Hi, I need you to design our next toy: a remote control humanoid robot for children of six and up. Parents buy it as a present, so it has to look like a stocky hero robot and still be cheap, because it sits on a supermarket shelf. We'll make 100,000 a year. We have our own toolroom and hand assembly lines, so new tooling is fine if it pays back at that volume.

It should run forwards and back, turn on the spot, and look as if it walks, at 0.15 m/s or more on hard indoor floors. A child should be able to pose the head, arms and hands. The arms must stay at any height, and it must not fall over with both arms straight out in front or behind. It makes sounds, hears a clap, has lit eyes and notices a hand held in front of it. Keep it under 300 mm tall, 260 mm wide and 600 g. I want an hour of play on a charge, and a full charge within two and a half hours.

It has to work with two things we already have: our infrared handset, and our 5 V USB charging lead with its 3.5 x 1.35 mm barrel plug. It must pass EN 71, with no battery or wiring that a child can reach without a tool. Children will drop it off tables and drag it about by one leg, so plan on 50 N sideways at the sole. Floors have fluff and hair on them, and that mustn't stop it.

The designer's answer:

The brief asks for something that looks like walking, at a supermarket price. That decides the layout before anything else does.

**Walking without balancing**

Real walking means standing on one foot. With the feet 82 mm apart, a 0.5 kg robot then puts 0.5 × 9.81 × 41 = 200 mN m across the standing hip, and it needs driven joints in both legs. That is too many motors for a cheap toy. One motor in the torso would need a shaft or belt down through two moving joints, and one motor alone can't turn the robot both ways. So I put one motor in each foot. Both together make it glide, opposite directions turn it, and short alternate runs push one foot ahead of the other, which rolls on more slowly, so that the legs swing.

A leg on one hip pin and one ankle pin would let the sole tip and the body fold. I make each leg a parallelogram: the leg shell is one side, a hidden acetal link 20 mm behind it is the other, and both are 105 mm between pins. Sole and torso stay level while the leg swings ±10°, which gives a stride of 2 × 105 × sin 10° = 36 mm.

The body could sag forward on these legs. Torso, head and arms come to about 275 g, which pulls with 0.275 × 9.81 × 105 × sin 10° = 49 mN m at full swing. A spring in a window of each link is squeezed whichever way the leg moves. It starts at 2 N on the 20 mm offset, so the two legs give 80 mN m and the body stays centred.

The 50 N at the sole settles the hip pin. It makes 50 × 136 = 6.8 N m at the hip, and a 5 mm pin has a section modulus of 12.3 mm³, so the stress is about 550 MPa. Plain wire would bend. The pin is headed from 23MnB4 and hardened to class 10.9. It is pressed into an ABS hip block that sits in the torso wall and on a rib 17 mm further in. That rib sees about 400 N, and its notch cups only half of the tube's 9.3 mm, so one tube alone puts 400 / (1.25 × 4.65) = 69 MPa on it. ABS yields at about 45, so a push outward holds only if the second tube takes its share. A pull inward lifts the block's inner end, and only about 2 mm of rib stands above each of its two tubes. Even if the two share the load, that is 200 N on 2 × 1.25 mm, or 80 MPa, which is too much.

**A drive that fits under an ankle**

A 130-size motor turns at 9,000 rpm unloaded on 3.7 V. Three spur stages, one of 8:32 teeth and two of 9:32, module 0.5, make 50.6:1. With 27 mm tyres that is 178 rpm, or 0.25 m/s. On a cell down to 3.2 V it is still 0.22 m/s, because gliding hardly loads the motor.

Two stages of 8:57 would save a gear, but the last wheel would then need tyres of about 40 mm, which would stand 9 mm out of the toe cap. A worm would save more, but it can't be driven backwards, and children push toys along the floor. The tyre size comes from a stack under the axle: gear tip 8.4 mm, gap 0.6, case wall 1.2, sole 1.5 and floor clearance 1.8, together 13.5 mm.

The motor's rated 0.9 mN m becomes 0.9 × 50.6 × 0.7 = 32 mN m at the axle, and the 2.2 mN m of a locked motor becomes 78. Half the robot's weight is 2.5 N, so even a tyre with a friction coefficient of 1 slips at 2.5 × 13.5 = 34 mN m. The tyres are therefore the slip clutch. If a wheel jams, the controller sees the current and cuts the motor, and each motor has a resettable fuse behind that. A locked motor loads the last teeth with 78 / 8 = 10 N, about 24 MPa at the tooth root, which acetal takes.

Motor and gears lie across the foot in a closed ABS case 40 mm wide. One half alone sets the gear centres, so the fit between the halves doesn't disturb the mesh. A steel axle carries a wheel at each end, 38 mm ahead of the torso's seam, and an acetal roller stands 31.5 mm behind it. The roller is hard and smooth because it must slide sideways when the robot turns.

That base must also answer the outstretched arms. If each arm's 60 g sat entirely at the wrist, 96.5 mm out, the centre of a 450 g robot would move 120 × 96.5 / 450 = 26 mm. That is inside both supports if the centre starts over the seam, with 5.5 mm left at the rollers.

**Joints that hold a pose**

Motors in the arms would cost more than they add, so head, shoulders and wrists are posed by hand. Click detents would hold only at set angles. Instead each joint is a flanged peg with a rubber O-ring, squeezed from 1.5 to 1.2 mm by the two shells that close round it. An arm needs at most 0.06 × 9.81 × 96.5 = 57 mN m. I estimate 190 mN m of friction at the shoulder, still to be measured. The shoulders have no end stops, so a fall turns the arm instead of breaking it. Neck and wrists have stops, and the neck is hollow for the eye wires.

**Shells, power and wiring**

At 100,000 a year, moulded ABS is the obvious choice for the shells, in white, with blue foot covers. Walls are 1.7 mm, and 1.5 in the feet. Torso, head, arms and hands split front to back; the legs split inner to outer, because their pins run across. Every joint bore is then a notch in the seam or lies along the pull, and the shells need no slides. Of the outer pieces, only the soles need one, at the heel. A stepped lip lines up each seam, and one size of tapping screw, 2.3 × 8, closes everything. Hip block, link, gear case, foot cover and shoulder peg serve both sides; arms, hands, leg shells and soles need left and right versions.

A protected 3.7 V, 0.5 Ah lithium polymer cell holds 1.85 Wh, which lasts an hour at 1.8 W. It weighs 12 g, where three AA cells would weigh about 70 and need a child-proof door. The changeover switch connects the cell either to the toy or to the charger, so it can't be played with while charging.

The main board and the sensor board sit in the chest, the power board behind the lower back, and a small board with two lamps behind the visor. The infrared receiver looks through a dark window. The two emitters that notice a hand shine through sleeves in holes of their own, so their light doesn't leak back inside. Motor wires run through the hip block, down the hollow leg and into the gear case, with slack at both pivots. Each job has its own plug size; only the two motors share one.

**Putting it together**

Each drive is built up in its case, closed, and fitted with its wheels. It goes into the sole with the roller, the cover goes over it, and the leg follows from the inside out. Hands and pegs are closed into the arms. Head, arms and legs are laid into the front of the torso, and the back lies beside it while the plugs go in, the cell last. Seven screws close it. The same seven give access to the cell and the boards in the torso.

**Against the brief**

- Height and width: met with the arms down, 270 and 234 mm against 300 and 260. A raised hand reaches 350 mm; the buyer must say whether the limit covers that.
- Mass: met on estimate, 450 to 515 g against 600; to be weighed.
- Speed: met by calculation when gliding, not yet shown when walking; to be tested on the floor. Gliding makes 0.22 to 0.25 m/s with the motors unloaded. If one foot always stood, the walk would make only half of it, 0.11 to 0.13 m/s, and miss 0.15. So the controller, whose program isn't in the model yet, must let the waiting foot roll on at 0.12, which gives (0.22 + 0.12) / 2 = 0.17 on a low cell and leaves a tenth for the load and the motor bridge. I still have to work out what these take. Three stages of 8:32, or 64:1, would make only (0.17 + 0.12) / 2 = 0.145 even so.
- Turning on the spot: to be tested. The two tyres on each solid axle scrub as it turns.
- Walking look: to be tested. At full swing the springs push back with about 0.6 N at each foot, so a dusty floor may shorten the step.
- Play time: not shown. An hour needs a mean draw of 1.8 W, which is assumed, with nothing to spare; to be tested, as these gears load the motors a quarter more than 64:1 would. A higher draw needs a larger cell.
- Charging: 0.5 Ah at 0.28 A is 1.8 h plus the slow finish; to be tested against 2.5 h.
- Arms holding: by calculation, 190 against 57 mN m; to be tested.
- Standing with arms out: open until I work out where the centre starts, and how gently the controller must stop a glide; to be tested.
- 50 N at the sole: missed for a pull inward, where the torso ribs are too low above the hip block. Higher ribs would run into the cell, so the two blocks must become one, stiff enough across the middle that the far torso wall takes the lift: 6.8 N m over the 46 mm between the walls is about 150 N, on 9 mm of wall instead of 2 mm of rib. I still have to work out a section that doesn't bend onto the ribs first, a mould for it, since the link posts are hollowed from the middle, and a way to build two legs onto one block. Outward it holds only if both tubes share the load, which has to be worked out too; to be tested.
- EN 71 and drops: to be tested. The cell is behind screws, but the motor wires cross the ankle behind an open gap at the heel. A guard there has to keep fingers off them.
- Handset and charging plug: provided for; range to be tested.
- Sounds, clap, eyes and hand sensing: provided for; to be tested.
- Fluff: to be tested. The case is closed except where the link and wires leave it.
- Cost: not costed; price and mould payback have to be worked out before release. The 54 screws are a lot of hand work.

I accept three other weak spots. The sole clears the floor by only 1.8 mm, so rugs and door sills will stop it. Moves are timed, not measured, so its path drifts. The leg pivots add up to 0.45 mm of play, or 1.3° over the 20 mm offset. With the arms down the weight keeps that play closed, but with both arms out in front or behind the body nods and the head moves about 3 mm.

I haven't yet put the single hip block or the guard at the heel into the model that follows. Both hold up the model's release, because they need new or changed moulds.

design.py (build123d, millimetres) builds the pieces and their assembly, and ends with product, the parts list, where each made piece names the folder of its shop programs. Its other words: bodies: what moves as one, the first standing still; joins: how the copies of a body hold; joints: a tree, each at 0 in the pose drawn; holds_by: the pair that keeps a setting, or hand, or load; stops: copies that meet at the end of a range; rolls: how it runs on the floor; cables: drawn only; order: each copy with the way it comes from, and how far; show: about six seconds of the product at work; along: threaded on before the wire is fixed; in_place: wound, tied or threaded where it sits; yearly: how many are made in a year; spec: the ratings, loads, sizes and flows of such a product. Part 1 of 3:

FILE: design.py
"""Remote-controlled humanoid toy robot: moulded shells, a geared motor in each foot, legs that swing as parallelograms."""

import math
from bisect import bisect
from functools import cache
from itertools import accumulate

from build123d import *


# The robot faces +y. Torso, head, arms and hands are drawn from behind (X across, Y up, Z rearward);
# legs and gear cases from the right (X forward, Y up, Z to the right). Y is the height above the floor.
REAR, FRONT = 1, -1
OUTER, INNER = 1, -1
ON_BASE = (Align.CENTER, Align.CENTER, Align.MIN)

# Shells
WALL = 1.7
DRAFT = 0.6  # bosses, ribs and wells
SHUT_OFF_DRAFT = 3  # notches in a seam, where the halves of the mould meet
LIP_HEIGHT, LIP_OUTER, LIP_PLAY = 1, 0.84, 0.06  # stepped seam
RIB, LEAD_IN, PRESS_LAND = 1.25, 0.5, 2.5
CORNER_R, ROOT_R, CROSSING_R, RIB_END_R = WALL / 2, 0.6, 0.4, 0.5  # where walls meet, at the roots of ribs and bosses, where these cross, and at a rib's ends
LINE_WIDTH, LINE_DEPTH = 0.7, 0.3  # moulded lines on forearms and heels
DEEP = 42  # further than any wall lies from its seam

# Axes
NECK_SEAT_Z = 226.5
SHOULDER_X, SHOULDER_Z = 44, 215.5
WRIST_X, WRIST_Z = 87, 119
LEG_SEAM_X, FOOT_X = 39, 41
HIP_Z, ANKLE_Z = 136, 31
PIVOT_Y, LINK_Y = 11, -9  # the body's weight stands between leg and link, and seats the pins of both
NECK_RANGE, WRIST_RANGE, HIP_RANGE = (-30, 30), (-90, 90), (-10, 10)  # the shoulders turn all round

# Torso: rows are (height, half width, front depth, rear depth, fullness)
TRUNK = [(z, -half, half, front, rear, n) for z, half, front, rear, n in [
    (119.5, 31.5, 24, 24, 3), (145, 31.5, 24, 24, 2.9), (151, 31.5, 24, 24, 2.8), (160, 28.5, 23.5, 23.5, 2.6), (165.5, 25, 23, 23, 2.6),
    (171, 27.5, 24.5, 24, 2.6), (177, 34, 27, 25.5, 2.6), (183, 39, 29.5, 27, 2.6), (190, 40.5, 31, 28.5, 2.7), (205, 39, 32.5, 31, 2.8),
    (220, 36, 31.5, 30.5, 2.7), (230, 29.5, 29, 29, 2.2), (241, 27.5, 27.5, 27.5, 2)]]
PELVIS_DOME, PELVIS_HALF, BELT_Z = 20, 24, 150.5
BACK_PANEL = [(z, -half, half, rear, rear, 2.8) for z, half, rear in [
    (173, 22, 28), (184, 32.5, 32), (195, 35.5, 34.5), (207, 35, 36), (220, 32.5, 35.5), (227, 28.5, 32.5), (232, 21, 24)]]
PANEL_ARC_Z, PANEL_ARC_R, PANEL_FOOT, PANEL_SLOPE = 224, 43, 27, 40
CHEST_PLATE = [(-26, 223, 7), (-28, 200, 8), (-11, 181, 8), (11, 181, 8), (28, 200, 8), (26, 223, 7)]
CHEST_FOOT, CHEST_DEPTH, CHEST_SLOPE = 14, 35.5, 10
STUB = [(21, 0, 0), (24.5, 13, 12), (32, 21, 14), (49, 25, 0), (50, 0, 0)]  # (along, radius, corner)
WAIST_RIB_AT, WAIST_RIB_R, WAIST_RIB_DEPTH = (27.5, 174), 5, 15
COLLAR_Z, COLLAR_HALF, COLLAR_RISE = 230.5, 29.5, {REAR: 17.5, FRONT: 3}

# Head: profiles of (along, radius, corner)
HEAD = [(227.5, 0, 0), (228.5, 20.5, 4), (234, 24.5, 12), (250, 25, 36), (265.5, 18, 17), (271.5, 0, 30)]
EAR_Z, EAR = 244.5, [(15, 0, 0), (16, 9.5, 2), (25.5, 8, 2.5), (27, 0, 0)]

# Arm
SHOULDER_GAP = 0.4
SHOULDER_BALL = [(38, 0, 0), (39, 16, 0), (50.5, 32.5, 6), (58.5, 25.5, 10), (71, 21.5, 16), (80.5, 0, 22)]
PAULDRON_AT, PAULDRON_R, PAULDRON_DEPTH = (62.5, 233), 16.5, 18
UPPER_ARM_AT, UPPER_ARM_BEND, UPPER_ARM_R, UPPER_ARM_SWEEP = (69, 188), 17.5, 12, (-25, 110)
FOREARM = [(113, 0, 0), (114, 17, 0), (121, 24.5, 4), (127.5, 24.5, 3), (129.5, 22, 1), (143, 26, 40), (171, 24.5, 30), (181, 22.5, 2.5), (187.5, 16.5, 9), (193, 0, 0)]
FOREARM_LINE = (179.5, 22.8)  # (height, radius)
BUMP_Z, BUMP = 155.5, [(-31, 0, 16), (-27.5, 9, 5), (-20, 11.5, 2), (20, 11.5, 2), (27.5, 9, 5), (31, 0, 16)]

# Hand: outlines of (x from the wrist axis, height, corner)
FINGERS = [(18, 118.5, 3), (20.5, 103, 14), (15, 90, 16), (3, 81.5, 16), (-10.5, 80.5, 3), (-12, 87, 3),
           (-2, 88.5, 6), (6.5, 96.5, 4), (1.5, 106, 8), (-4.5, 111.5, 3), (-9.5, 111.5, 3), (-9.5, 118.5, 3)]
THUMB = [(-2, 118, 2.5), (-5, 111, 3), (-10, 104.5, 3), (-7, 96.5, 3), (-10, 91.5, 2.5), (-15.5, 92, 3), (-21, 101.5, 5), (-15, 118, 2.5)]
FINGERS_DEPTH, THUMB_DEPTH, HAND_EDGE, HAND_CROWN_AT, HAND_CROWN = 13, 7.5, 2, (0, 110), 75

# Leg: rows are (height, rear, front, inner depth, outer depth, fullness)
LEG = [(13, -29.5, 26, 25, 31, 3.3), (28, -33.5, 28, 25.5, 32, 3.2), (44, -34.5, 27.5, 25.5, 31.5, 2.9), (55, -31, 25.5, 25, 26.5, 2.7),
       (67, -23, 21, 24.5, 19, 2.8), (77, -17.5, 18, 24, 16, 3), (90, -16, 17.5, 24, 15, 3.2), (102, -17, 18.5, 24.5, 14.5, 3.2),
       (116, -18, 20, 24.5, 14, 3.2), (130, -19, 20, 24.5, 13, 3.4), (149, -19.5, 19.5, 24.5, 12.5, 3.4)]
THIGH_TOP, THIGH_TOP_Z = (13, 0.12, 0.95), 147
THIGH_INNER_X, THIGH_LEDGE_Z, THIGH_LEDGE_SLOPE = 24.5, 123, 36
THIGH_PLATE = [(102.5, -11, 14, 1, 19.5, 4), (112, -12, 15, 1, 18.5, 4), (124, -11.5, 14.5, 1, 16.5, 4), (142.5, -9, 12, 1, 14, 4)]
KNEE_AT, KNEE_R, KNEE_DEPTH = (-8.5, 90.5), 10.5, {INNER: 27, OUTER: 18.5}
KNEE_CAP_Y, KNEE_CAP = 12, [(74, 0, 0), (79, 7.5, 8), (92, 11, 18), (103, 8, 8), (107, 0, 0)]
ANKLE_DISC_AT, ANKLE_DISC_R, ANKLE_DISC_DEPTH = (3, ANKLE_Z), 12.5, {INNER: 28.5, OUTER: 34.5}
SKIRT_CUT = [(-50, 0, 0), (50, 0, 0), (50, 39, 0), (25, 37.5, 5), (18, 31, 8), (13, 19, 6), (-8, 19, 20), (-50, 33, 0)]  # front
HEEL_ARCH_Z, HEEL_ARCH = 30, [(38, 0, 0), (23, 20.5, 0), (12, 28.5, 14)]  # (from the foot's middle, height, corner)

# Foot: plans of (x, y, corner)
SOLE = [(-32, -40, 23), (32, -40, 23), (33.5, 61, 19), (-33.5, 61, 19)]
SOLE_Z, SOLE_TOP, SOLE_EDGE, SOLE_DRAFT, FOOT_WALL = 1.8, 11, 4, 3, 1.5
HEEL_TAB = [(25.5, 9, 0), (22.5, 13.5, 2), (16, 13.5, 2), (12.5, 17, 3)]  # (from the middle, height, corner)
HEEL_DIMPLE_TURN, HEEL_DIMPLE_Z, HEEL_DIMPLE, HEEL_DIMPLE_DEPTH = 14, 8.5, (4.5, 1.5), 0.55  # on the inner side of each heel
# Instep and toe cap: levels of (height, half width, rear, front, corner)
INSTEP = [(12, 24.5, -37.5, 49, 21.5), (16.5, 23.5, -34.5, 48, 21.5), (21, 23, -30, 46, 19.5), (25.5, 22.5, -24, 42, 13.5)]
TOE_CAP = [(12, 31.5, 17.5, 59.5, 14), (18, 31, 18.5, 58.5, 14), (24, 30, 19.5, 56, 13), (28.5, 27.5, 21.5, 51.5, 11), (31, 22.5, 25, 45.5, 9)]

# Screws: pan-head tapping screws, 2.3 x 8, in wells
SCREW_D, SCREW_LENGTH, SCREW_HEAD_D, SCREW_HEAD_HEIGHT = 2.3, 8, 4.4, 1.9
WELL_D, WELL_FLOOR, TUBE_D, CLEAR_D = 5, 2, 7.3, 2.6
BOSS_D, PILOT_D, PILOT_DEPTH, SHORT_PILOT, DEEPEST_PILOT = 4.2, 1.85, 8, 7.2, 19
COLLAR_SCREWS, CHEST_SCREWS, WAIST_SCREWS = ([(x, z), (-x, z)] for x, z in ((32, 223.5), (34, 190), (23, 154.5)))
PELVIS_SCREW, WAIST_WEB_HEADING = (0, 126.5), -68
TORSO_SCREWS = [*COLLAR_SCREWS, *CHEST_SCREWS, *WAIST_SCREWS, PELVIS_SCREW]
HEAD_SCREWS = [(0, 265), (14.5, 240), (-14.5, 240)]
ARM_SCREWS = [(67, 239.5), (86, 194), (70, 138), (107, 138)]
HAND_SCREWS = [(12, 103)]
LEG_SCREWS = [((PIVOT_Y, 126), 0), ((9, 92), 0), ((-20, 42), 17), ((17.5, 52), 10)]  # (place, how far its tube reaches past the seam, which keeps its boss short)
SOLE_SCREWS = [(hand * x, y) for x, y in ((11.5, -24), (12.5, 53)) for hand in (1, -1)]
SOLE_TUBE_TOP, COVER_PILOT = 9, 12

# Friction joints: a flanged peg with an O-ring, in a seat of the two shells
SMALL_RING, SHOULDER_RING, CORD = 10, 16, 1.5  # O-ring bores and cord
SQUEEZED, PEG_PLAY, GROOVE = 1.2, 0.15, 2.1
SEAT, FLANGE, FLANGE_RISE, PEG_WALL = 3.2, 2.4, 2.6, 1.8
LUG_RISE, LUG_HALF, STOP_RIB = 3, 3.2, 2.4
KEY_HALF, KEY_CORE, KEY_LENGTH = 9.5, 7.3, 3.8
NECK_LAND, NECK_RIB_AT, NECK_RIB_RISE = 1.4, 3.5, 1.1  # the neck's ring runs on a land of the deck, its shank and flange on ribs

# Leg linkage: each of its four steel pins is fast in one piece and runs in the other
LINK_OFFSET = PIVOT_Y - LINK_Y
LINK_THICK, LINK_WIDTH, LINK_EYE, LINK_FRAME, LINK_GUIDES = 3.2, 6, 7, (12.4, 25), {INNER: (110,), OUTER: (110, 127)}
PIN_D, RUNNING, PIN_PLAY, SEAT_PLAY, PRESS, BUSH_PRESS = 3, 0.2, 0.1, 0.05, 0.02, 0.05
ANKLE_PIN_LENGTH, LINK_PIN_LENGTH, LINK_PIN_X = 55, 16, 30  # ISO 2338 pins
HIP_PIN_D, HIP_PIN_X, HIP_PIN_LENGTH, HIP_TAIL_D, HIP_TAIL, HIP_COLLAR_D, HIP_COLLAR = 5, 2.5, 45, 4.4, 13, 8, 1.2
PIN_BOSS_D, HIP_BOSS_D, HIP_BOSS_X, POST_NECK_X, POST_TIP_D = 6.6, 8.4, 33, 27, 7
HIP_TUBE_D, HIP_TUBE_CORE, HIP_TUBE_TAPER, HIP_FLANGE_X, HIP_FLANGE, HIP_FLANGE_HALF, HIP_WIRE_WAY = 10, 5.8, 1.5, 22, 1.8, 6.8, (2.6, 4.2)
HIP_RIB_X, HIP_RIB_TOP = 5.7, 143
SPRING_Z, SPRING_D, SPRING_WIRE, SPRING_LENGTH, SPRING_FREE, SPRING_COILS = 58, 8, 0.6, 16, 23, 10  # 2 N as fitted
SPRING_SPIGOT, SPRING_RIB, SPRING_RAMP = (5, 1.2), 1.3, 0.7

# Foot drive: a 130 motor and three spur stages, 50.6 to 1
MODULE, PINION_SHIFT, WHEEL_SHIFT, BACKLASH, GEAR_PLAY, GEAR_FLOAT = 0.5, 0.4, -0.2, 0.1, 0.08, 0.15  # the backlash comes off the wheels
MOTOR_TEETH, PINION_TEETH, WHEEL_TEETH = 8, 9, 32  # the motor's pinion must pass through the bore of its cradle
WHEEL_FACE, PINION_FACE, OUTPUT_FACE, GEAR_GAPS, MOTOR_PINION_FACE, MOTOR_PINION_BORE = 2.1, 3.8, 2.6, (0.6, 0.7), 5, 1.95
GEAR_HUB_D, GEAR_RIM_D, GEAR_RECESS, OUTPUT_HUB = 5, 12.4, 0.6, 0.5  # the gate lies in the recess
SHAFT_D, SPINDLE_LENGTH, SPINDLE_TOP, SPINDLE_BOSS_D = 2, 22, 19, 4.3  # the spindles are ISO 2338 pins
AXLE_LENGTH, AXLE_PLAY, AXLE_COLLAR_D, AXLE_COLLAR, AXLE_GUIDE_D = 49, 0.15, 3, 0.7, 2.4
BUSH_D, BUSH_LENGTH, BUSH_FLANGE_D, BUSH_FLANGE = 4.4, 2.8, 6.2, 1
TYRE_D, RIM_D, TYRE_WIDTH, TYRE_STRETCH, WHEEL_X = 27, 22, 4.2, 0.6, 20.3
RIDGE_D, RIDGE, WHEEL_WIDTH, WHEEL_HUB_D, WHEEL_WEB = 23.4, 1.4, 5.2, 5, 1.3
AXLE_Y, TRAIN_RISE = 38, 14
MOTOR_D, MOTOR_FLATS, MOTOR_LENGTH, MOTOR_SHAFT = 20, 15, 25, 9.5  # 130 frame
MOTOR_BOSS_D, MOTOR_BOSS, MOTOR_TAIL_D, MOTOR_TAIL, CRADLE_MOUTH = 6, 1.6, 10, 2, 65
MOTOR_TAB_AT = (-9.6, 4.5, -23)
CASE_HALF, CASE_WALL, CASE_BEARING_Z, CASE_EAR, CASE_BOSS, SPIGOT_D, SPIGOT = 20, 1.2, 17.5, 3, 7, 3.8, 1
CASE_Z, CASE_REAR, CASE_FRONT, CASE_TOP, TOWER_FRONT, TOWER_TOP, CASE_WIRE_Y = SOLE_Z + FOOT_WALL, -12.6, 48.4, 26.2, 14.6, 34.4, -2.7
CASE = [(CASE_REAR, CASE_Z, 3), (CASE_FRONT, CASE_Z, 8), (CASE_FRONT, 18.5, 8), (39, CASE_TOP, 10), (TOWER_FRONT, CASE_TOP, 1), (TOWER_FRONT, TOWER_TOP, 3.2), (CASE_REAR, TOWER_TOP, 3.2)]
CASE_SCREWS = [(-16.2, 9, 0, 0), (51.8, 12, 180, 0), (18.4, 30.4, 180, SPIGOT)]  # (forward, height, way to the wall, spigot)
SPIGOT_AT, EAR_HOLE_D = CASE_SCREWS[-1][:2], 2.8  # the one spigot places the gear case, and the link pin in its slot clocks it; the screws have room
ROLLER_Y, ROLLER_D, ROLLER_WIDTH, ROLLER_PIN_LENGTH = -31.5, 10, 4, 12

AXLE_AT = Vector(AXLE_Y, TYRE_D / 2)
STAGE = MODULE * ((PINION_TEETH + WHEEL_TEETH) / 2 + PINION_SHIFT + WHEEL_SHIFT)
SECOND_AT = AXLE_AT + Vector(-STAGE, 0).rotate(Axis.Z, -TRAIN_RISE)
FIRST_AT, MOTOR_AT = SECOND_AT - Vector(STAGE, 0), SECOND_AT - Vector(2 * STAGE - MODULE * (PINION_TEETH - MOTOR_TEETH) / 2, 0)
MOTOR_FACE_Z = CASE_WALL - CASE_HALF + MOTOR_LENGTH
FIRST_Z = MOTOR_FACE_Z + MOTOR_BOSS + 0.7
SECOND_Z, OUTPUT_Z = FIRST_Z + WHEEL_FACE + GEAR_GAPS[0], FIRST_Z + 2 * WHEEL_FACE + sum(GEAR_GAPS)
SPINDLES, BUSH_FACE = [(FIRST_AT, FIRST_Z), (SECOND_AT, SECOND_Z)], CASE_HALF + 0.1

# Openings in the back
SPEAKER_Z, SLOT_PITCH, SLOT_WIDTH, SLOT_LENGTHS = 202, 8.5, 3, (13, 21, 13)
MIC_AT, LAMP_AT, SMALL_HOLE_D = (20, 218.5), (-11.5, 150), 2.5
SWITCH_Z, SWITCH_WINDOW, SWITCH_TRAVEL = 163, (10.5, 7), 4
JACK_Z, JACK_HOLE_D, JACK_RECESS, JACK_RECESS_FLOOR = 150, 5.5, 10.5, 23.4

# Electrics
BOARD, BOARD_HOLE_D, BOARD_CORNER = 1.6, 2.7, 2
SPEAKER_D, SPEAKER_FACE, SPEAKER_FRAME, SPEAKER_HEIGHT, SPEAKER_MAGNET_D = 28, 31, 3, 7, 13
MIC_D, MIC_HEIGHT, MIC_FACE, SOCKET_WALL = 6, 2.7, 26.8, 1.1
CLAMP_HALF, CLAMP_WIDTH, CLAMP_THICK = 17.2, 6, 2
CELL, CELL_PLAY, CELL_Z, CELL_FLOOR, PAD, PAD_SQUEEZED = (25, 32, 8), 0.5, 159.5, -17, (20, 6, 4), 2.7  # 802530 pouch cell with its protection board
SWITCH_BODY, SWITCH_LEVER, SWITCH_LEVER_HEIGHT, SWITCH_PITCH = (12.5, 6, 6.3), 3, 4, 4
SLIDER_PLATE, SLIDER_KNOB, SLIDER_PLAY = (15.4, 9, 1.2), (5.4, 6, 4.7), 0.2
JACK_BODY, JACK_BORE_D, JACK_PIN_D = (8, 7.6, 9), 3.8, 1.3  # for a 3.5 x 1.35 barrel plug
JST = {"PH": (2, 1.9, 4.5, 6, 8), "XH": (2.5, 2.4, 5.75, 7, 9.8)}  # (pitch, length beyond the ways, width, height, top of the plug)
# Each job has a plug of its own size, so that no lead fits another's socket; the two motors alone share one, and the eyes leave their middle way empty
CONNECTORS = {"Two way": ("PH", 2), "Eye": ("PH", 3), "Four way": ("PH", 4), "Five way": ("PH", 5), "Supply": ("XH", 2), "Three way": ("XH", 3)}
VISOR = [(-13.5, 245.5, 3), (-4, 243.5, 8), (4, 243.5, 8), (13.5, 245.5, 3), (15, 255, 3), (-15, 255, 3)]
VISOR_SUNK, VISOR_FOOT, PANE_FLANGE, PANE_LAP, PANE_PLAY = 0.5, -13, 1.4, 1.5, 0.1
WINDOW_Z, WINDOW = 206, (11, 9)  # the receiver alone looks through it

# Boards: size, screw holes and sockets (x, y, connector) as seen on the side with the chips
MAIN_BOARD, MAIN_Z, MAIN_LEVEL, MAIN_HOLES = (50, 42), 199, -13, [(-21.5, 0), (21.5, 0)]
MAIN_SOCKETS = {"power": (0, -17, "Supply"), "left motor": (-11, -17, "Two way"), "right motor": (11, -17, "Two way"), "sensor": (-13.5, 16.5, "Five way"),
                "eyes": (1, 16.5, "Eye"), "sound": (13, 16.5, "Four way")}
POWER_BOARD, POWER_Z, POWER_LEVEL, POWER_HOLES = (35, 34), 161, 12.2, [(-13, -4), (13, -4)]
POWER_SOCKETS = {"cell": (-7, 12.5, "Three way"), "load": (7, 12.5, "Supply")}
SENSOR_BOARD, SENSOR_Z, SENSOR_LEVEL, SENSOR_HOLES = (38, 20), 209, -24, [(-15, 4), (15, 4)]
SENSOR_PADS, EMITTERS = [(x, 7.5) for x in (-4, -2, 0, 2, 4)], [(x, WINDOW_Z - SENSOR_Z) for x in (-11, 11)]
SLEEVE_D, SLEEVE_BORE, SLEEVE_LENGTH = 5, 4, 9.8  # they run through the chest wall, so no pane or wall throws the emitters' light back inside
EYE_BOARD, EYE_Z, EYE_LEVEL, EYE_HOLES = (22, 21), 245.5, -11, [(-7, -7), (7, -7)]
EYE_LAMPS, EYE_PADS = [(-7, 4.5), (7, 4.5)], [(-1, -7), (1, -7)]
WIRE_D, SUPPLY_WIRE_D = 0.9, 1.4  # 28 and 24 AWG
UPPER_HANK_Z, LOWER_HANK_Z = 201, 156  # where the spare length of the leads to the back is coiled


# ---------------------------------------------------------------- forms

def tan(degrees):
    return math.tan(math.radians(degrees))


def polar(radius, degrees):
    return Vector(radius * math.cos(math.radians(degrees)), radius * math.sin(math.radians(degrees)))


def outline(corners, inset=0.0, z=0.0):
    """A face through corners (x, y, radius), drawn in by inset."""
    points = [Vector(x, y, z) for x, y, _ in corners]
    hand = math.copysign(1, sum(a.cross(b).Z for a, b in zip(points, points[1:] + points[:1])))
    ways = [(b - a).normalized() for a, b in zip(points, points[1:] + points[:1])]
    bends = []
    for point, before, after, corner in zip(points, ways[-1:] + ways, ways, corners):
        turn = math.atan2(before.cross(after).Z, before.dot(after))
        point += Vector(-before.Y - after.Y, before.X + after.X) * (hand * inset / (1 + before.dot(after)))
        radius = max(corner[2] - inset * math.copysign(1, turn * hand), 0.3) if corner[2] else 0
        bends.append([point, before, after, radius * abs(math.tan(turn / 2))])
    for a, b in zip(bends, bends[1:] + bends[:1]):
        share = ((b[0] - a[0]).length - 0.2) / max(a[3] + b[3], 1e-9)
        if share < 1:
            a[3], b[3] = a[3] * share, b[3] * share
    edges = []
    for (point, before, after, cut), following in zip(bends, bends[1:] + bends[:1]):
        if cut > 1e-6:
            edges.append(Edge.make_tangent_arc(point - before * cut, before, point + after * cut))
        edges.append(Edge.make_line(point + after * cut, following[0] - after * following[3]))
    return Face(Wire(edges))


def oblong(x0, x1, y0, y1, radius=0):
    return [(x0, y0, radius), (x1, y0, radius), (x1, y1, radius), (x0, y1, radius)]


def block(x0, x1, y0, y1, z0, z1):
    return Solid.make_box(abs(x1 - x0), abs(y1 - y0), abs(z1 - z0), Plane((min(x0, x1), min(y0, y1), min(z0, z1))))


def prism(corners, wide, narrow, draft=DRAFT, inset=0.0):
    """An outline at the level wide, run to the level narrow with draft."""
    face = outline(corners, inset)
    face = face if face.normal_at().Z > 0 else outline(corners[::-1], inset)
    way = (0, 0, abs(narrow - wide))
    solid = Solid.extrude_taper(face, way, draft) if draft else Solid.extrude(face, way)
    return Pos(Z=wide) * (solid if narrow > wide else solid.mirror(Plane.XY))


def across(face, x0, x1, side):
    """A face drawn as (depth from the seam, height), run across from x0 to x1."""
    return Solid.extrude(Plane((x0, 0, 0), (0, 0, side), (-side, 0, 0)) * face, (x1 - x0, 0, 0))


def post(at, diameter, tip, root, draft=DRAFT):
    """A round boss or pin: the diameter holds at its tip, and grows toward its root."""
    length = abs(root - tip)
    place = Plane((*tuple(at)[:2], tip), z_dir=(0, 0, root - tip))
    return Solid.make_cone(diameter / 2, diameter / 2 + length * tan(draft), length, place) if draft else Solid.make_cylinder(diameter / 2, length, place)


def rib(x0, x1, y0, y1, tip, root, radius=0):
    """A rib: the rectangle holds at its tip, and grows toward its root."""
    return prism(oblong(x0, x1, y0, y1, radius), root, tip, inset=-abs(root - tip) * tan(DRAFT))


def lead_in(at, diameter, mouth, way, size=LEAD_IN):
    """The chamfer at the mouth of a bore that runs on along way x Z."""
    return Solid.make_cone(diameter / 2 + size + 0.1, diameter / 2 - 0.2, size + 0.3, Plane((*tuple(at)[:2], mouth - way * 0.1), z_dir=(0, 0, way)))


def cushion(corners, foot, top, edge, inset=0.0, draft=1.0):
    """A drafted prism from foot to top, with its top edge rounded."""
    solid = prism(corners, foot, top - math.copysign(inset, top - foot), draft, inset)
    return solid.fillet(max(edge - inset, 0.4), solid.faces().sort_by(Axis.Z)[-1 if top > foot else 0].edges())


def turned(profile, at, heading, side, inset=0.0):
    """Half a body of revolution on that side of the seam. Its axis lies in the seam, through at; the profile is (along, radius, corner) from axis to axis."""
    whole = outline(profile + [(s, -r, corner) for s, r, corner in profile[-2:0:-1]], inset)
    half = whole.intersect(outline(oblong(-400, 400, 0, 100))).faces()[0]
    return Pos(*at) * Rot(Z=heading) * Solid.revolve(half, 180, Axis((0, 0, 0), (side, 0, 0)))


def faced(solid, at, heading, side, inset=0.0):
    """The solid, faced off with draft across the axis through at; what lies ahead of at stays."""
    return one(solid.split(Plane(Vector(*at) + polar(inset, heading), z_dir=polar(1, heading) - Vector(0, 0, side * tan(DRAFT))), Keep.TOP))


def dome(at, radius, height, inset=0.0):
    """Half an ellipsoid that stands on the seam."""
    r, h = radius - inset, height - math.copysign(inset, height)
    arc = Edge.make_spline([(r * math.cos(t), 0, h * math.sin(t)) for t in (k * math.pi / 12 for k in range(7))], [(0, 0, h), (-r, 0, 0)])
    face = Face(Wire([arc, Edge.make_line((0, 0, h), (0, 0, 0)), Edge.make_line((0, 0, 0), (r, 0, 0))]))
    return Pos(*at) * Rot(Z=-100) * Solid.revolve(face, 360, Axis.Z)


def cross_section(height, x0, x1, depth, fullness, lean):
    """Half a superellipse on the seam; it leans in by the draft."""
    middle, half = (x0 + x1) / 2, (x1 - x0) / 2
    lean = min(lean * abs(depth), 0.6 * half)
    turns = [k * math.pi / 200 for k in range(201)]
    rises = [math.sin(t) ** (2 / fullness) if 0 < k < 200 else 0 for k, t in enumerate(turns)]
    fine = [Vector(middle + (half - lean * r) * math.copysign(abs(math.cos(t)) ** (2 / fullness), math.cos(t)), height, depth * r) for t, r in zip(turns, rises)]
    run = [0, *accumulate((b - a).length for a, b in zip(fine, fine[1:]))]
    spots = [(bisect(run, s) - 1, s) for s in (run[-1] * k / 12 for k in range(1, 12))]
    points = [fine[0], *(fine[i] + (fine[i + 1] - fine[i]) * ((s - run[i]) / (run[i + 1] - run[i])) for i, s in spots), fine[-1]]
    ways = [Vector(-lean, 0, way * depth).normalized() * (run[-1] / 12) for way in (1, -1)]
    return Wire([Edge.make_spline(points, ways, parameters=list(range(13)), scale=False), Edge.make_line(points[-1], points[0])])


def closed_end(row, depth, below, above):
    """Rows that close an end over depth; below and above are 1 for a dome, and less for a barrel."""
    height, x0, x1, low, high, fullness = row
    middle = (x0 + x1) / 2
    return [(height + depth * (1 - math.sqrt(1 - f * f)), middle + (x0 - middle) * f, middle + (x1 - middle) * f, low * f ** below, high * f ** above, fullness)
            for f in (0.12, 0.2, 0.3, 0.4, 0.5, 0.6, 0.7, 0.8, 0.87, 0.93, 0.97, 0.99, 1)]


def evened(rows, pitch=3.5):
    """Rows at even steps, on curves that pass through the given ones without overshoot."""
    steps = [math.hypot(b[0] - a[0], max(abs(v - u) for u, v in zip(a[1:5], b[1:5]))) for a, b in zip(rows, rows[1:])]
    rates = [[(v - u) / h for u, v in zip(a, b)] for a, b, h in zip(rows, rows[1:], steps)]
    slopes = [rates[0], *([2 * p * q / (p + q) if p * q > 0 else 0 for p, q in zip(a, b)] for a, b in zip(rates, rates[1:])), rates[-1]]
    result, count = [], max(round(sum(steps) / pitch), 36)
    for i in range(count):
        s, k = i * sum(steps) / (count - 1), 0
        while k < len(steps) - 1 and s > steps[k]:
            s, k = s - steps[k], k + 1
        t, h = s / steps[k], steps[k]
        result.append([(1 + 2 * t) * (1 - t) ** 2 * a + t * (1 - t) ** 2 * h * p + t * t * (3 - 2 * t) * b + t * t * (t - 1) * h * q
                       for a, b, p, q in zip(rows[k], rows[k + 1], slopes[k], slopes[k + 1])])
    return result


def lofted(rows, side, inset=0.0, start=None, end=None):
    """Half a smooth body through rows, on that side of the seam; start and end close it, as (depth, below, above)."""
    def slope(table, k, i):
        a, b = table[max(k - 1, 0)], table[min(k + 1, len(table) - 1)]
        return (b[i] - a[i]) / (b[0] - a[0])

    rows = [(r[0], *(r[i] + inset * math.hypot(1, slope(rows, k, i)) * (1 if i == 1 else -1) for i in range(1, 5)), r[5]) for k, r in enumerate(rows)]
    for way, how in ((1, start), (-1, end)):
        first, *rest = rows[::way]
        if how:
            rows = (closed_end((first[0] + way * inset, *first[1:]), way * (how[0] - inset), *how[1:]) + rest)[::way]
    rows = evened(rows)
    leans = [tan(1.5) * min(math.hypot(1, max(abs(slope(rows, k, 1)), abs(slope(rows, k, 2)))), 4) for k in range(len(rows))]
    return Solid.make_loft([cross_section(r[0], r[1], r[2], side * r[4 if side > 0 else 3], r[5], lean) for r, lean in zip(rows, leans)])


def mound(levels, inset=0.0):
    """A smooth body through level plans (height, half width, rear, front, corner)."""
    plans = [outline(oblong(-half, half, rear, front, corner), inset, z - inset * (k / (len(levels) - 1)) ** 2 - (k == 0) * inset)
             for k, (z, half, rear, front, corner) in enumerate(levels)]
    return Solid.make_loft([plan.outer_wire() for plan in plans])


def one(shape):
    (solid,) = shape.solids()
    return solid


def both_sides(solid):
    return [solid, solid.mirror(Plane.YZ)]


# ---------------------------------------------------------------- outer bodies of the links

@cache
def torso_bodies(side, inset):
    hip_recess = prism(oblong(PELVIS_HALF - inset, 60, 100, BELT_Z + inset, 1.5 + inset), side * DEEP, -side, 0.8, -(DEEP - 1) * tan(0.8))
    trunk = one(lofted(TRUNK, side, inset, start=(PELVIS_DOME, 1, 1)).cut(*both_sides(hip_recess)))
    if side == REAR:
        arc = post((0, PANEL_ARC_Z), 2 * (PANEL_ARC_R - (DEEP - PANEL_FOOT) * tan(PANEL_SLOPE) - inset * math.hypot(1, tan(PANEL_SLOPE))), DEEP, 8, PANEL_SLOPE)
        plate = one(lofted(BACK_PANEL, side, inset) & arc)
    else:
        plate = cushion(CHEST_PLATE, side * CHEST_FOOT, side * CHEST_DEPTH, 2.6, inset, CHEST_SLOPE)
    stub = faced(turned(STUB, (0, SHOULDER_Z), 0, side, inset), (SHOULDER_X, 0), 180, side, inset)
    return [trunk, plate, *both_sides(stub), *both_sides(dome(WAIST_RIB_AT, WAIST_RIB_R, side * WAIST_RIB_DEPTH, inset))]


@cache
def head_bodies(side, inset):
    return [turned(HEAD, (0, 0), 90, side, inset), *both_sides(turned(EAR, (0, EAR_Z), 0, side, inset))]


@cache
def arm_bodies(side, inset):
    r, start = UPPER_ARM_R - inset, UPPER_ARM_SWEEP[0]
    ends = (UPPER_ARM_BEND - r, 0, 0), (UPPER_ARM_BEND + r, 0, 0)
    section = Face(Wire([Edge.make_three_point_arc(ends[0], (UPPER_ARM_BEND, 0, side * r), ends[1]), Edge.make_line(*ends[::-1])]))
    upper_arm = Pos(*UPPER_ARM_AT) * Rot(Z=start) * Solid.revolve(section, UPPER_ARM_SWEEP[1] - start, Axis.Z)
    shoulder = faced(turned(SHOULDER_BALL, (0, SHOULDER_Z), 0, side, inset), (SHOULDER_X + SHOULDER_GAP, 0), 0, side, inset)
    forearm = faced(turned(FOREARM, (WRIST_X, 0), 90, side, inset), (0, WRIST_Z), 90, side, inset)
    return [shoulder, dome(PAULDRON_AT, PAULDRON_R, side * PAULDRON_DEPTH, inset), upper_arm, forearm, turned(BUMP, (WRIST_X, BUMP_Z), 0, side, inset)]


@cache
def hand_bodies(side, inset):
    crown = Pos(*HAND_CROWN_AT, side * (FINGERS_DEPTH - HAND_CROWN)) * Rot(Y=90) * Rot(Z=90 - side * 90) * Solid.make_sphere(HAND_CROWN - inset)
    fingers = one(prism(FINGERS, 0, side * (FINGERS_DEPTH + 1), 1, inset) & crown)
    fingers = fingers.fillet(max(HAND_EDGE - inset, 0.4), fingers.faces().filter_by(GeomType.SPHERE)[0].edges())
    return [fingers, cushion(THUMB, 0, side * THUMB_DEPTH, HAND_EDGE, inset)]


@cache
def leg_bodies(side, inset):
    shank = faced(lofted(LEG, side, inset, end=THIGH_TOP), (0, THIGH_TOP_Z), -90, side, inset)
    bodies = [turned(KNEE_CAP, (KNEE_CAP_Y, 0), 90, side, inset)]
    for at, radius, foot, depth in ((KNEE_AT, KNEE_R, 0, KNEE_DEPTH), (ANKLE_DISC_AT, ANKLE_DISC_R, 20, ANKLE_DISC_DEPTH)):
        top = side * (depth[side] - inset)
        barrel = post(at, 2 * (radius - inset - abs(top - side * foot) * tan(2)), top, side * foot, 2)
        bodies.append(barrel.fillet(2.4 - inset, barrel.faces().sort_by(Axis.Z)[-(side > 0)].edges()))
    if side == INNER:
        face, ledge = LEG_SEAM_X - THIGH_INNER_X, THIGH_LEDGE_Z
        recess = outline([(face, 170, 0), (face, ledge, 3), (face + 20, ledge - 20 * tan(THIGH_LEDGE_SLOPE), 0), (face + 20, 170, 0)], -inset)
        shank = one(shank.cut(across(recess, -50, 50, side)))
    else:
        bodies.append(lofted(THIGH_PLATE, side, inset, start=(4.5, 0.3, 0.3), end=(4.5, 0.3, 0.3)))
    return [shank, *bodies]


@cache
def skin(bodies, side, inset=0.0):
    """The outer body of a half shell, or, drawn in by its wall, the room inside."""
    first, *rest = bodies(side, inset)
    return one(first.fuse(*rest))


@cache
def collar_cut(side):
    """The torso's mouth round the head: it rises to a collar behind."""
    depth = 31
    profile = [(-3, COLLAR_Z, 0), (0, COLLAR_Z, 0), (depth, COLLAR_Z + depth * tan(COLLAR_RISE[side]), 0), (depth, 330, 0), (-3, 330, 0)]
    wedge = across(outline(profile), -50, 50, side)
    flank = [(COLLAR_HALF - 4, COLLAR_Z - 1.5, 0), (COLLAR_HALF, COLLAR_Z + 2, 0), (COLLAR_HALF, 340, 0)]
    return one(wedge & prism(flank + [(-x, z, 0) for x, z, _ in flank[::-1]], -side * 4, side * DEEP, 3))


@cache
def skirt_cuts(side):
    """The open foot of the shin: cut high in front for the toe cap, and arched over the heel."""
    corners = [(-3, 0, 0), *((x + side * (FOOT_X - LEG_SEAM_X), z, corner) for x, z, corner in HEEL_ARCH), (2, HEEL_ARCH_Z, 0), (-3, HEEL_ARCH_Z + 5 * tan(SHUT_OFF_DRAFT), 0)]
    return [prism(SKIRT_CUT, -side * 3, side * DEEP, SHUT_OFF_DRAFT, -0.5), across(outline(corners), -70, -10, side)]


# ---------------------------------------------------------------- features that the shells share

@cache
def seam_face(bodies, side, inset):
    """The outline of a link on its seam, drawn in by inset."""
    first, *rest = [face for body in bodies(side, inset) for face in body.faces().filter_by(Plane.XY) if abs(face.center().Z) < 1e-3]
    return first.fuse(*rest)


def seam_ring(bodies, side, outer, inner, start, height):
    ring = seam_face(bodies, side, outer).cut(seam_face(bodies, side, inner))
    return [Pos(Z=start) * Solid.extrude(face, (0, 0, height)) for face in ring.faces()]


def rebate(bodies, side):
    return seam_ring(bodies, side, LIP_OUTER, WALL + 0.15, -side * 0.5, side * (LIP_HEIGHT + LIP_PLAY + 0.5))


def tongue(bodies, side):
    return seam_ring(bodies, side, LIP_OUTER + LIP_PLAY, WALL - 0.04, 0, -side * LIP_HEIGHT)


def on_seam(edge):
    return all(abs((edge @ along).Z) < 1e-3 for along in (0, 0.5, 1))


def add_rooted(room, features, radius=ROOT_R):
    """Stands ribs or bosses in the room of a shell, with a radius wherever they meet what is there."""
    add(features, mode=Mode.SUBTRACT)
    fillet([edge for edge in room.edges(Select.NEW) if not on_seam(edge)], radius)


def tubes(spots, side, tip=0):
    return [post(at, TUBE_D, tip, side * DEEP) for at in spots]


def wells(spots, side, tip=0):
    """Counterbores that take the screw heads, and the holes through their floors."""
    floor = tip + side * WELL_FLOOR
    return [one(post(at, WELL_D, floor, side * DEEP).fuse(post(at, CLEAR_D, tip - side * 2, floor + side, 0))) for at in spots]


def bosses(spots, side, tip=0):
    return [post(at, BOSS_D, tip, side * DEEP) for at in spots]


def pilots(spots, side, tip=0, depth=PILOT_DEPTH):
    """Pilot holes for tapping screws, each with a lead-in."""
    mouth = Solid.make_cone(SCREW_D / 2 + 0.3, 0.5, 0.95, Plane((0, 0, tip - side * 0.2), z_dir=(0, 0, side)))
    hole = one(post((0, 0), PILOT_D - 2 * depth * tan(DRAFT), tip + side * depth, tip).fuse(mouth))
    return [Pos(*at) * hole for at in spots]


def cored_pilots(spots, bodies, side, tip=0):
    """Pilot holes that core their bosses down to the wall."""
    def wall(at):
        return max(side * (point.Z - tip) for point, _ in skin(bodies, side, WALL).find_intersection_points(Axis((at.X, at.Y, 0), (0, 0, side))))

    depths = [min(wall(Vector(at) + polar(PILOT_D / 2 - 0.1, 45 + 90 * k)) for k in range(4)) for at in spots]
    return [hole for at, depth in zip(spots, depths) for hole in pilots([at], side, tip, min(max(round(depth, 1), SHORT_PILOT), DEEPEST_PILOT))]


def running_bore(at, diameter, mouth, floor):
    """A drafted bore for a pin, with its lead-in; it is narrowest at its floor."""
    way = math.copysign(1, floor - mouth)
    return one(post(at, diameter, floor, mouth - way * 0.05).fuse(lead_in(at, diameter + 2 * abs(floor - mouth) * tan(DRAFT), mouth, way, 0.4)))


def press_bore(at, diameter, mouth, floor):
    """A bore that grips a pin: a plain land at its floor, drafted from there to its lead-in."""
    land = floor - math.copysign(PRESS_LAND, floor - mouth)
    return one(post(at, diameter, floor, land, 0).fuse(running_bore(at, diameter, mouth, land)))


def on_axis(at, heading):
    """The place of a friction joint: X runs along its axis into the seat, Y along the lug of a neck or wrist."""
    return Pos(*at) * Rot(Z=heading)


NECK, SHOULDER, WRIST = on_axis((0, NECK_SEAT_Z), -90), on_axis((SHOULDER_X, SHOULDER_Z), 180), on_axis((WRIST_X, WRIST_Z), 90)


def seat_radius(ring):
    return ring / 2 + SQUEEZED


def peg_profile(ring, root):
    """Shank, ring groove and flange; the cones of the flange are its draft."""
    shank, flange = seat_radius(ring) - PEG_PLAY, seat_radius(ring) + FLANGE_RISE
    g0, g1, f0, f1 = (SEAT - GROOVE) / 2, (SEAT + GROOVE) / 2, SEAT + RUNNING, SEAT + RUNNING + FLANGE
    return [(root, shank), (g0 - 0.05, shank), (g0 + 0.05, ring / 2), (g1 - 0.05, ring / 2), (g1 + 0.05, shank), (f0, shank), (f0 + 0.15, flange), (f1 - 0.15, flange), (f1 + 0.25, 0)]


def stop_lug(ring, side):
    start = SEAT + RUNNING
    return prism(oblong(start + 0.25, start + FLANGE - 0.25, seat_radius(ring), seat_radius(ring) + FLANGE_RISE + LUG_RISE), 0, side * LUG_HALF, 1)


def peg(ring, side, root):
    """Half a peg, moulded on a shell."""
    return one(turned([(s, r, 0) for s, r in [(root, 0), *peg_profile(ring, root)]], (0, 0), 0, side).fuse(stop_lug(ring, side)))


def half_bore(radius, start, end, side):
    """A half round notch in the seam, along X; it runs straight on through the lip."""
    arc = Edge.make_three_point_arc((0, radius), (radius, 0), (0, -radius))
    return across(Face(Wire([arc, *Wire.make_polygon([(0, -radius), (-3, -radius), (-3, radius), (0, radius)], close=False).edges()])), start, end, side)


def seat(ring, side):
    """The wall thickened round a peg."""
    flange = seat_radius(ring) + FLANGE_RISE
    return rib(0.6, SEAT, -flange, flange, 0, side * DEEP)


def stop_rib(ring, side, angle):
    """The rib that a peg's lug meets at that angle."""
    flange = seat_radius(ring) + FLANGE_RISE
    corner = polar(flange + LUG_RISE, angle) + polar(LUG_HALF, angle + 90)
    if angle < 60:
        u0, u1, tip = corner.X - STOP_RIB / 2, corner.X + STOP_RIB / 2, corner.Y
    else:
        u0, u1, tip = corner.X - STOP_RIB - 0.04, corner.X - 0.04, math.sqrt((flange + 0.4) ** 2 - corner.X ** 2)
    return rib(0.9, SEAT + FLANGE + 0.4, u0, u1, side * tip, side * DEEP)


def seat_bore(ring, side):
    return half_bore(seat_radius(ring), -90, SEAT + 0.5, side)


def peg_bore(ring, side, root):
    return half_bore(ring / 2 - PEG_WALL, root, 60, side)


# ---------------------------------------------------------------- torso

def hip_slot(diameter, x0, x1, side):
    """A notch that takes the two tubes of a hip block; the shells close on them without play."""
    half, reach = diameter / 2, (-LINK_Y if side == REAR else PIVOT_Y)
    flare = (reach + 3) * tan(SHUT_OFF_DRAFT)
    arc = Edge.make_three_point_arc((reach, HIP_Z + half), (reach + half, HIP_Z), (reach, HIP_Z - half))
    sides = Wire.make_polygon([(reach, HIP_Z - half), (-3, HIP_Z - half - flare), (-3, HIP_Z + half + flare), (reach, HIP_Z + half)], close=False)
    return across(Face(Wire([arc, *sides.edges()])), x0, x1, side)


def hip_tube_d(x):
    return HIP_TUBE_D - 2 * max(tan(DRAFT) * (x - HIP_FLANGE_X), tan(HIP_TUBE_TAPER) * (HIP_FLANGE_X - HIP_FLANGE - x), 0)


def torso_openings(side):
    return [collar_cut(side), NECK * seat_bore(SMALL_RING, side), *both_sides(SHOULDER * seat_bore(SHOULDER_RING, side)),
            *both_sides(hip_slot(HIP_TUBE_D, HIP_FLANGE_X - 3, 90, side)), hip_slot(hip_tube_d(HIP_RIB_X + RIB), -2 * HIP_RIB_X, 2 * HIP_RIB_X, side)]


def torso_corners(room):
    """Where the walls of the hip recesses and the shoulders' faces meet the trunk."""
    def on_flank(at):
        return abs(at.X) > SHOULDER_X - 2 * WALL or abs(at.X) > PELVIS_HALF - 2 * WALL and at.Y < BELT_Z + 2 * WALL

    return [edge for edge in room.edges() if on_flank(edge @ 0.5) and edge.geom_type != GeomType.LINE and not on_seam(edge)]


def deck(side):
    top = (SEAT - NECK_LAND) / 2
    return one(NECK * rib(top, top + RIB, -SHOULDER_X, SHOULDER_X, 0, side * DEEP) & prism(oblong(-33, 33, 200, 250), -side, side * (DEEP + 1), 1))


def torso_seats(side):
    """The land, stop and ribs of the neck, which lie on the deck, and the seats of the shoulders."""
    top, flange = (SEAT - NECK_LAND) / 2, seat_radius(SMALL_RING) + FLANGE_RISE
    neck = [rib(top + 0.2, top + NECK_LAND, -flange + 2, flange - 2, 0, side * DEEP), stop_rib(SMALL_RING, side, NECK_RANGE[1]),
            *(rib(-NECK_RIB_RISE, SEAT, way * NECK_RIB_AT - RIB / 2, way * NECK_RIB_AT + RIB / 2, 0, side * DEEP) for way in (1, -1))]
    return [*(NECK * piece for piece in neck), *both_sides(SHOULDER * seat(SHOULDER_RING, side))]


def hip_ribs(side):
    """They carry the hip blocks; in the front shell they run on lower, as the floor of the cell's pocket."""
    if side == REAR:
        return both_sides(rib(HIP_RIB_X, HIP_RIB_X + RIB, 110, HIP_RIB_TOP, 0, DEEP, RIB_END_R))
    whole = rib(HIP_RIB_X, HIP_RIB_X + RIB, 110, CELL_Z + (CELL[1] + RIB) / 2 + CELL_PLAY, 0, -DEEP, RIB_END_R)
    return both_sides(one(whole.cut(prism(oblong(0, PELVIS_HALF, HIP_RIB_TOP - RIB / 2, SHOULDER_Z), 1, CELL_FLOOR))))


def board_spots(holes, height):
    return [(x, height + y) for x, y in holes]


SPEAKER_SCREWS = [(-CLAMP_HALF, SPEAKER_Z), (CLAMP_HALF, SPEAKER_Z)]
CELL_SCREWS = [(-CLAMP_HALF, CELL_Z), (CLAMP_HALF, CELL_Z)]
SPEAKER_CLAMP_LEVEL, CELL_CLAMP_LEVEL = SPEAKER_FACE - SPEAKER_HEIGHT - PAD_SQUEEZED, CELL_FLOOR + CELL[2] + PAD_SQUEEZED


def back_recess():
    half = JACK_RECESS / 2
    return prism(oblong(-half, half, JACK_Z - half, JACK_Z + half, 1), JACK_RECESS_FLOOR + 3, JACK_RECESS_FLOOR, 3)


def socket_ring(at, diameter, play, face, height, ledge):
    """It takes the speaker or the microphone, whose face lies on its ledge."""
    return one(post(at, diameter + play + 2 * SOCKET_WALL, face - height, DEEP).cut(post(at, diameter + play, face, 20), post(at, diameter - 2 * ledge, DEEP + 1, 20)))


def make_torso_rear():
    with BuildPart() as shell:
        add(skin(torso_bodies, REAR))
        with BuildPart(mode=Mode.SUBTRACT) as room:
            add(skin(torso_bodies, REAR, WALL))
            corners = torso_corners(room)
            fillet(corners, CORNER_R)
            add_rooted(room, [deck(REAR), *hip_ribs(REAR), *bosses(board_spots(POWER_HOLES, POWER_Z), REAR, POWER_LEVEL),
                              socket_ring((0, SPEAKER_Z), SPEAKER_D, 0.3, SPEAKER_FACE, SPEAKER_FRAME, 1)])
            add_rooted(room, [*tubes([*COLLAR_SCREWS, *CHEST_SCREWS, PELVIS_SCREW], REAR), socket_ring(MIC_AT, MIC_D, 0.1, MIC_FACE, MIC_HEIGHT, 0.9)], CROSSING_R)
            add(torso_seats(REAR) + tubes(WAIST_SCREWS, REAR) + bosses(SPEAKER_SCREWS, REAR, SPEAKER_CLAMP_LEVEL), mode=Mode.SUBTRACT)
        add(rebate(torso_bodies, REAR), mode=Mode.SUBTRACT)
        add([post(end, 2 * (WALL - LIP_OUTER - LIP_PLAY), LIP_HEIGHT + LIP_PLAY, -0.5, 0) for edge in corners for end in edge.vertices() if abs(end.Z) < 1e-3],
            mode=Mode.SUBTRACT)  # the rebate runs through the rounded corners
        add(torso_openings(REAR), mode=Mode.SUBTRACT)
        add(wells(TORSO_SCREWS, REAR) + [back_recess()], mode=Mode.SUBTRACT)
        add(cored_pilots(SPEAKER_SCREWS, torso_bodies, REAR, SPEAKER_CLAMP_LEVEL) + pilots(board_spots(POWER_HOLES, POWER_Z), REAR, POWER_LEVEL, SHORT_PILOT), mode=Mode.SUBTRACT)
        with BuildSketch(Plane.XY.offset(POWER_LEVEL)):
            for row, length in enumerate(SLOT_LENGTHS):
                with Locations((0, SPEAKER_Z + (row - 1) * SLOT_PITCH)):
                    RectangleRounded(length, SLOT_WIDTH, 1)
            with Locations((0, SWITCH_Z)):
                RectangleRounded(*SWITCH_WINDOW, 0.8)
            with Locations((0, JACK_Z)):
                Circle(JACK_HOLE_D / 2)
            with Locations(MIC_AT, LAMP_AT):
                Circle(SMALL_HOLE_D / 2)
        extrude(amount=DEEP, mode=Mode.SUBTRACT)
    return shell.part

def make_torso_front():
    # Screw bosses, with the levels of their tips: those that stand free, and those that are joined to a side wall
    free = [([*CHEST_SCREWS, PELVIS_SCREW], 0), (CELL_SCREWS, CELL_CLAMP_LEVEL), (board_spots(SENSOR_HOLES, SENSOR_Z), SENSOR_LEVEL - BOARD)]
    joined = [(COLLAR_SCREWS + WAIST_SCREWS, 0), (board_spots(MAIN_HOLES, MAIN_Z), MAIN_LEVEL)]
    across_cell, along_cell, rim = CELL[0] / 2 + CELL_PLAY, CELL[1] / 2 + CELL_PLAY, CELL_FLOOR + CELL[2] - 2
    # The cell's pocket has broad end walls, so that no edge bears on the pouch
    upper, lower = (rib(-HIP_RIB_X - 4, HIP_RIB_X + 4, CELL_Z + way * along_cell, CELL_Z + way * (along_cell + RIB), rim, -DEEP, RIB_END_R) for way in (1, -1))
    flanks = both_sides(rib(across_cell, CLAMP_HALF, CELL_Z - RIB / 2, CELL_Z + RIB / 2, rim, -DEEP, RIB_END_R))
    mouth = prism(oblong(-across_cell, across_cell, CELL_Z - along_cell, CELL_Z + along_cell), rim + 0.1, rim - 1.9, 20, -LEAD_IN)
    with BuildPart() as shell:
        trunk, plate, *rest = torso_bodies(FRONT, 0.0)
        add(trunk)
        add(plate)
        fillet(shell.edges(Select.NEW), CORNER_R)  # the root of the chest plate
        add(rest)
        with BuildPart(mode=Mode.SUBTRACT) as room:
            add(skin(torso_bodies, FRONT, WALL))
            fillet(torso_corners(room), CORNER_R)
            add_rooted(room, [deck(FRONT), lower, *(one(wall.cut(mouth)) for wall in (upper, *flanks)), *(boss for spots, tip in free for boss in bosses(spots, FRONT, tip))])
            add_rooted(room, hip_ribs(FRONT), CROSSING_R)
            add(torso_seats(FRONT) + [boss for spots, tip in joined for boss in bosses(spots, FRONT, tip)], mode=Mode.SUBTRACT)
            add(both_sides(on_axis(WAIST_SCREWS[0], WAIST_WEB_HEADING) * rib(0, 4, -1.6, 1.6, -0.5, -DEEP)), mode=Mode.SUBTRACT)
        with BuildPart():
            add(tongue(torso_bodies, FRONT))
            add(block(-COLLAR_HALF - 3.5, COLLAR_HALF + 3.5, NECK_SEAT_Z, HEAD[-1][0], -1, 2), mode=Mode.SUBTRACT)
        add(torso_openings(FRONT), mode=Mode.SUBTRACT)
        add([hole for spots, tip in free + joined for hole in cored_pilots(spots, torso_bodies, FRONT, tip)], mode=Mode.SUBTRACT)
        with BuildSketch(Plane.XY.offset(SENSOR_LEVEL)):  # chest window, and a hole for each emitter's sleeve
            with Locations((0, WINDOW_Z)):
                SlotOverall(*WINDOW)
            with Locations(*board_spots(EMITTERS, SENSOR_Z)):
                Circle((SLEEVE_D + RUNNING) / 2)
        extrude(amount=-DEEP, mode=Mode.SUBTRACT)
        add([lead_in(at, SLEEVE_D + RUNNING, WALL - CHEST_DEPTH, FRONT, 0.3) for at in board_spots(EMITTERS, SENSOR_Z)], mode=Mode.SUBTRACT)
    return shell.part


def make_chest_window():
    length, width = WINDOW
    with BuildPart() as pane:
        with BuildSketch():
            SlotOverall(length + 2 * PANE_LAP, width + 2 * PANE_LAP)
        extrude(amount=-PANE_FLANGE)
        with BuildSketch():
            SlotOverall(length - 2 * PANE_PLAY, width - 2 * PANE_PLAY)
        extrude(amount=WALL, taper=2)
        with BuildSketch(Plane.XY.offset(-PANE_FLANGE)):
            SlotOverall(length - 2 * PANE_LAP, width - 2 * PANE_LAP)
        extrude(amount=PANE_FLANGE, taper=5, mode=Mode.SUBTRACT)
    return pane.part


# ---------------------------------------------------------------- head

NECK_ROOT = -2


def head_openings(side):
    return [NECK * peg_bore(SMALL_RING, side, NECK_ROOT - 2)]


def visor_prism(inset):
    return prism(VISOR, -5, -DEEP, 1, inset - 16 * tan(1))


def make_head_rear():
    with BuildPart() as shell:
        add([skin(head_bodies, REAR), NECK * peg(SMALL_RING, REAR, NECK_ROOT)])
        with BuildPart(mode=Mode.SUBTRACT):
            add(skin(head_bodies, REAR, WALL))
            add(tubes(HEAD_SCREWS, REAR), mode=Mode.SUBTRACT)
        add(rebate(head_bodies, REAR), mode=Mode.SUBTRACT)
        add(head_openings(REAR) + wells(HEAD_SCREWS, REAR), mode=Mode.SUBTRACT)
    return shell.part


def make_head_front():
    eye_spots, eye_tip = board_spots(EYE_HOLES, EYE_Z), EYE_LEVEL - BOARD
    with BuildPart() as shell:
        add([skin(head_bodies, FRONT), NECK * peg(SMALL_RING, FRONT, NECK_ROOT)])
        with BuildPart(mode=Mode.SUBTRACT):
            add(skin(head_bodies, FRONT, WALL))
            add(bosses(HEAD_SCREWS, FRONT) + bosses(eye_spots, FRONT, eye_tip), mode=Mode.SUBTRACT)
        add(tongue(head_bodies, FRONT))
        add(head_openings(FRONT) + [visor_prism(0)], mode=Mode.SUBTRACT)
        add(cored_pilots(HEAD_SCREWS, head_bodies, FRONT) + pilots(eye_spots, FRONT, eye_tip), mode=Mode.SUBTRACT)
    return shell.part


def make_visor():
    def crown(inset):
        return head_bodies(FRONT, inset)[0]

    with BuildPart() as visor:
        add(crown(VISOR_SUNK) & visor_prism(PANE_PLAY))
        add(crown(WALL + 0.03) & visor_prism(-PANE_LAP))
        add(crown(WALL + PANE_FLANGE), mode=Mode.SUBTRACT)
        split(bisect_by=Plane.XY.offset(VISOR_FOOT), keep=Keep.BOTTOM)
    return visor.part


# ---------------------------------------------------------------- arms and hands

KEY_END = -SHOULDER_GAP - KEY_LENGTH
WRIST_ROOT = -1.4


def arm_openings(side):
    half, flare = KEY_HALF + 0.05, tan(SHUT_OFF_DRAFT)
    key = outline([(-3, -half - 3 * flare, 0), (half, -half + half * flare, 0), (half, half - half * flare, 0), (-3, half + 3 * flare, 0)])
    return [SHOULDER * across(key, KEY_END - 0.5, 60, side), WRIST * seat_bore(SMALL_RING, side)]


def forearm_line():
    """The moulded line round the top of the forearm."""
    height, radius = FOREARM_LINE
    vee = Wire.make_polygon([(radius - LINE_DEPTH, height), (radius + LINE_DEPTH, height - LINE_WIDTH), (radius + LINE_DEPTH, height + LINE_WIDTH)])
    return Pos(WRIST_X) * Rot(Y=100) * Solid.revolve(Face(vee), 360, Axis.Y)


def arm_ribs(side):
    """Seats for the shoulder peg's square and for the wrist."""
    square_seat = rib(KEY_END + 0.15, -SHOULDER_GAP - 0.8, -KEY_HALF - 3, KEY_HALF + 3, 0, side * DEEP)
    return [SHOULDER * square_seat, WRIST * seat(SMALL_RING, side), WRIST * stop_rib(SMALL_RING, side, WRIST_RANGE[1])]


@cache
def make_right_arm_rear():
    with BuildPart() as shell:
        add(skin(arm_bodies, REAR))
        add(forearm_line(), mode=Mode.SUBTRACT)
        with BuildPart(mode=Mode.SUBTRACT):
            add(skin(arm_bodies, REAR, WALL))
            add(arm_ribs(REAR) + tubes(ARM_SCREWS, REAR), mode=Mode.SUBTRACT)
        add(rebate(arm_bodies, REAR), mode=Mode.SUBTRACT)
        add(arm_openings(REAR) + wells(ARM_SCREWS, REAR), mode=Mode.SUBTRACT)
    return shell.part


@cache
def make_right_arm_front():
    with BuildPart() as shell:
        add(skin(arm_bodies, FRONT))
        add(forearm_line(), mode=Mode.SUBTRACT)
        with BuildPart(mode=Mode.SUBTRACT):
            add(skin(arm_bodies, FRONT, WALL))
            add(arm_ribs(FRONT) + bosses(ARM_SCREWS, FRONT), mode=Mode.SUBTRACT)
        add(tongue(arm_bodies, FRONT))
        add(arm_openings(FRONT) + cored_pilots(ARM_SCREWS, arm_bodies, FRONT), mode=Mode.SUBTRACT)
    return shell.part


HAND_PEG = on_axis((0, WRIST_Z), 90)


def hand_openings(side):
    return [HAND_PEG * peg_bore(SMALL_RING, side, WRIST_ROOT - 2)]


@cache
def make_right_hand_rear():
    with BuildPart() as shell:
        add([skin(hand_bodies, REAR), HAND_PEG * peg(SMALL_RING, REAR, WRIST_ROOT)])
        with BuildPart(mode=Mode.SUBTRACT):
            add(skin(hand_bodies, REAR, WALL))
            add(tubes(HAND_SCREWS, REAR), mode=Mode.SUBTRACT)
        add(rebate(hand_bodies, REAR), mode=Mode.SUBTRACT)
        add(hand_openings(REAR) + wells(HAND_SCREWS, REAR), mode=Mode.SUBTRACT)
    return shell.part


@cache
def make_right_hand_front():
    with BuildPart() as shell:
        add([skin(hand_bodies, FRONT), HAND_PEG * peg(SMALL_RING, FRONT, WRIST_ROOT)])
        with BuildPart(mode=Mode.SUBTRACT):
            add(skin(hand_bodies, FRONT, WALL))
            add(bosses(HAND_SCREWS, FRONT), mode=Mode.SUBTRACT)
        add(tongue(hand_bodies, FRONT))
        add(hand_openings(FRONT) + pilots(HAND_SCREWS, FRONT), mode=Mode.SUBTRACT)
    return shell.part


def mirrored(piece, plane):
    with BuildPart() as other_hand:
        add(piece)
        mirror(about=plane, mode=Mode.REPLACE)
    return other_hand.part


def make_left_arm_rear():
    return mirrored(make_right_arm_rear(), Plane.YZ)


def make_left_arm_front():
    return mirrored(make_right_arm_front(), Plane.YZ)


def make_left_hand_rear():
    return mirrored(make_right_hand_rear(), Plane.YZ)


def make_left_hand_front():
    return mirrored(make_right_hand_front(), Plane.YZ)


def shoulder_peg_bore():
    """Round through the shank, and square in the key."""
    return Rot(Y=90) * one(post((0, 0), SHOULDER_RING - 2 * PEG_WALL - 0.2, SEAT + FLANGE + 1, -40).fuse(rib(-KEY_CORE, KEY_CORE, -KEY_CORE, KEY_CORE, -2.8, -40)))
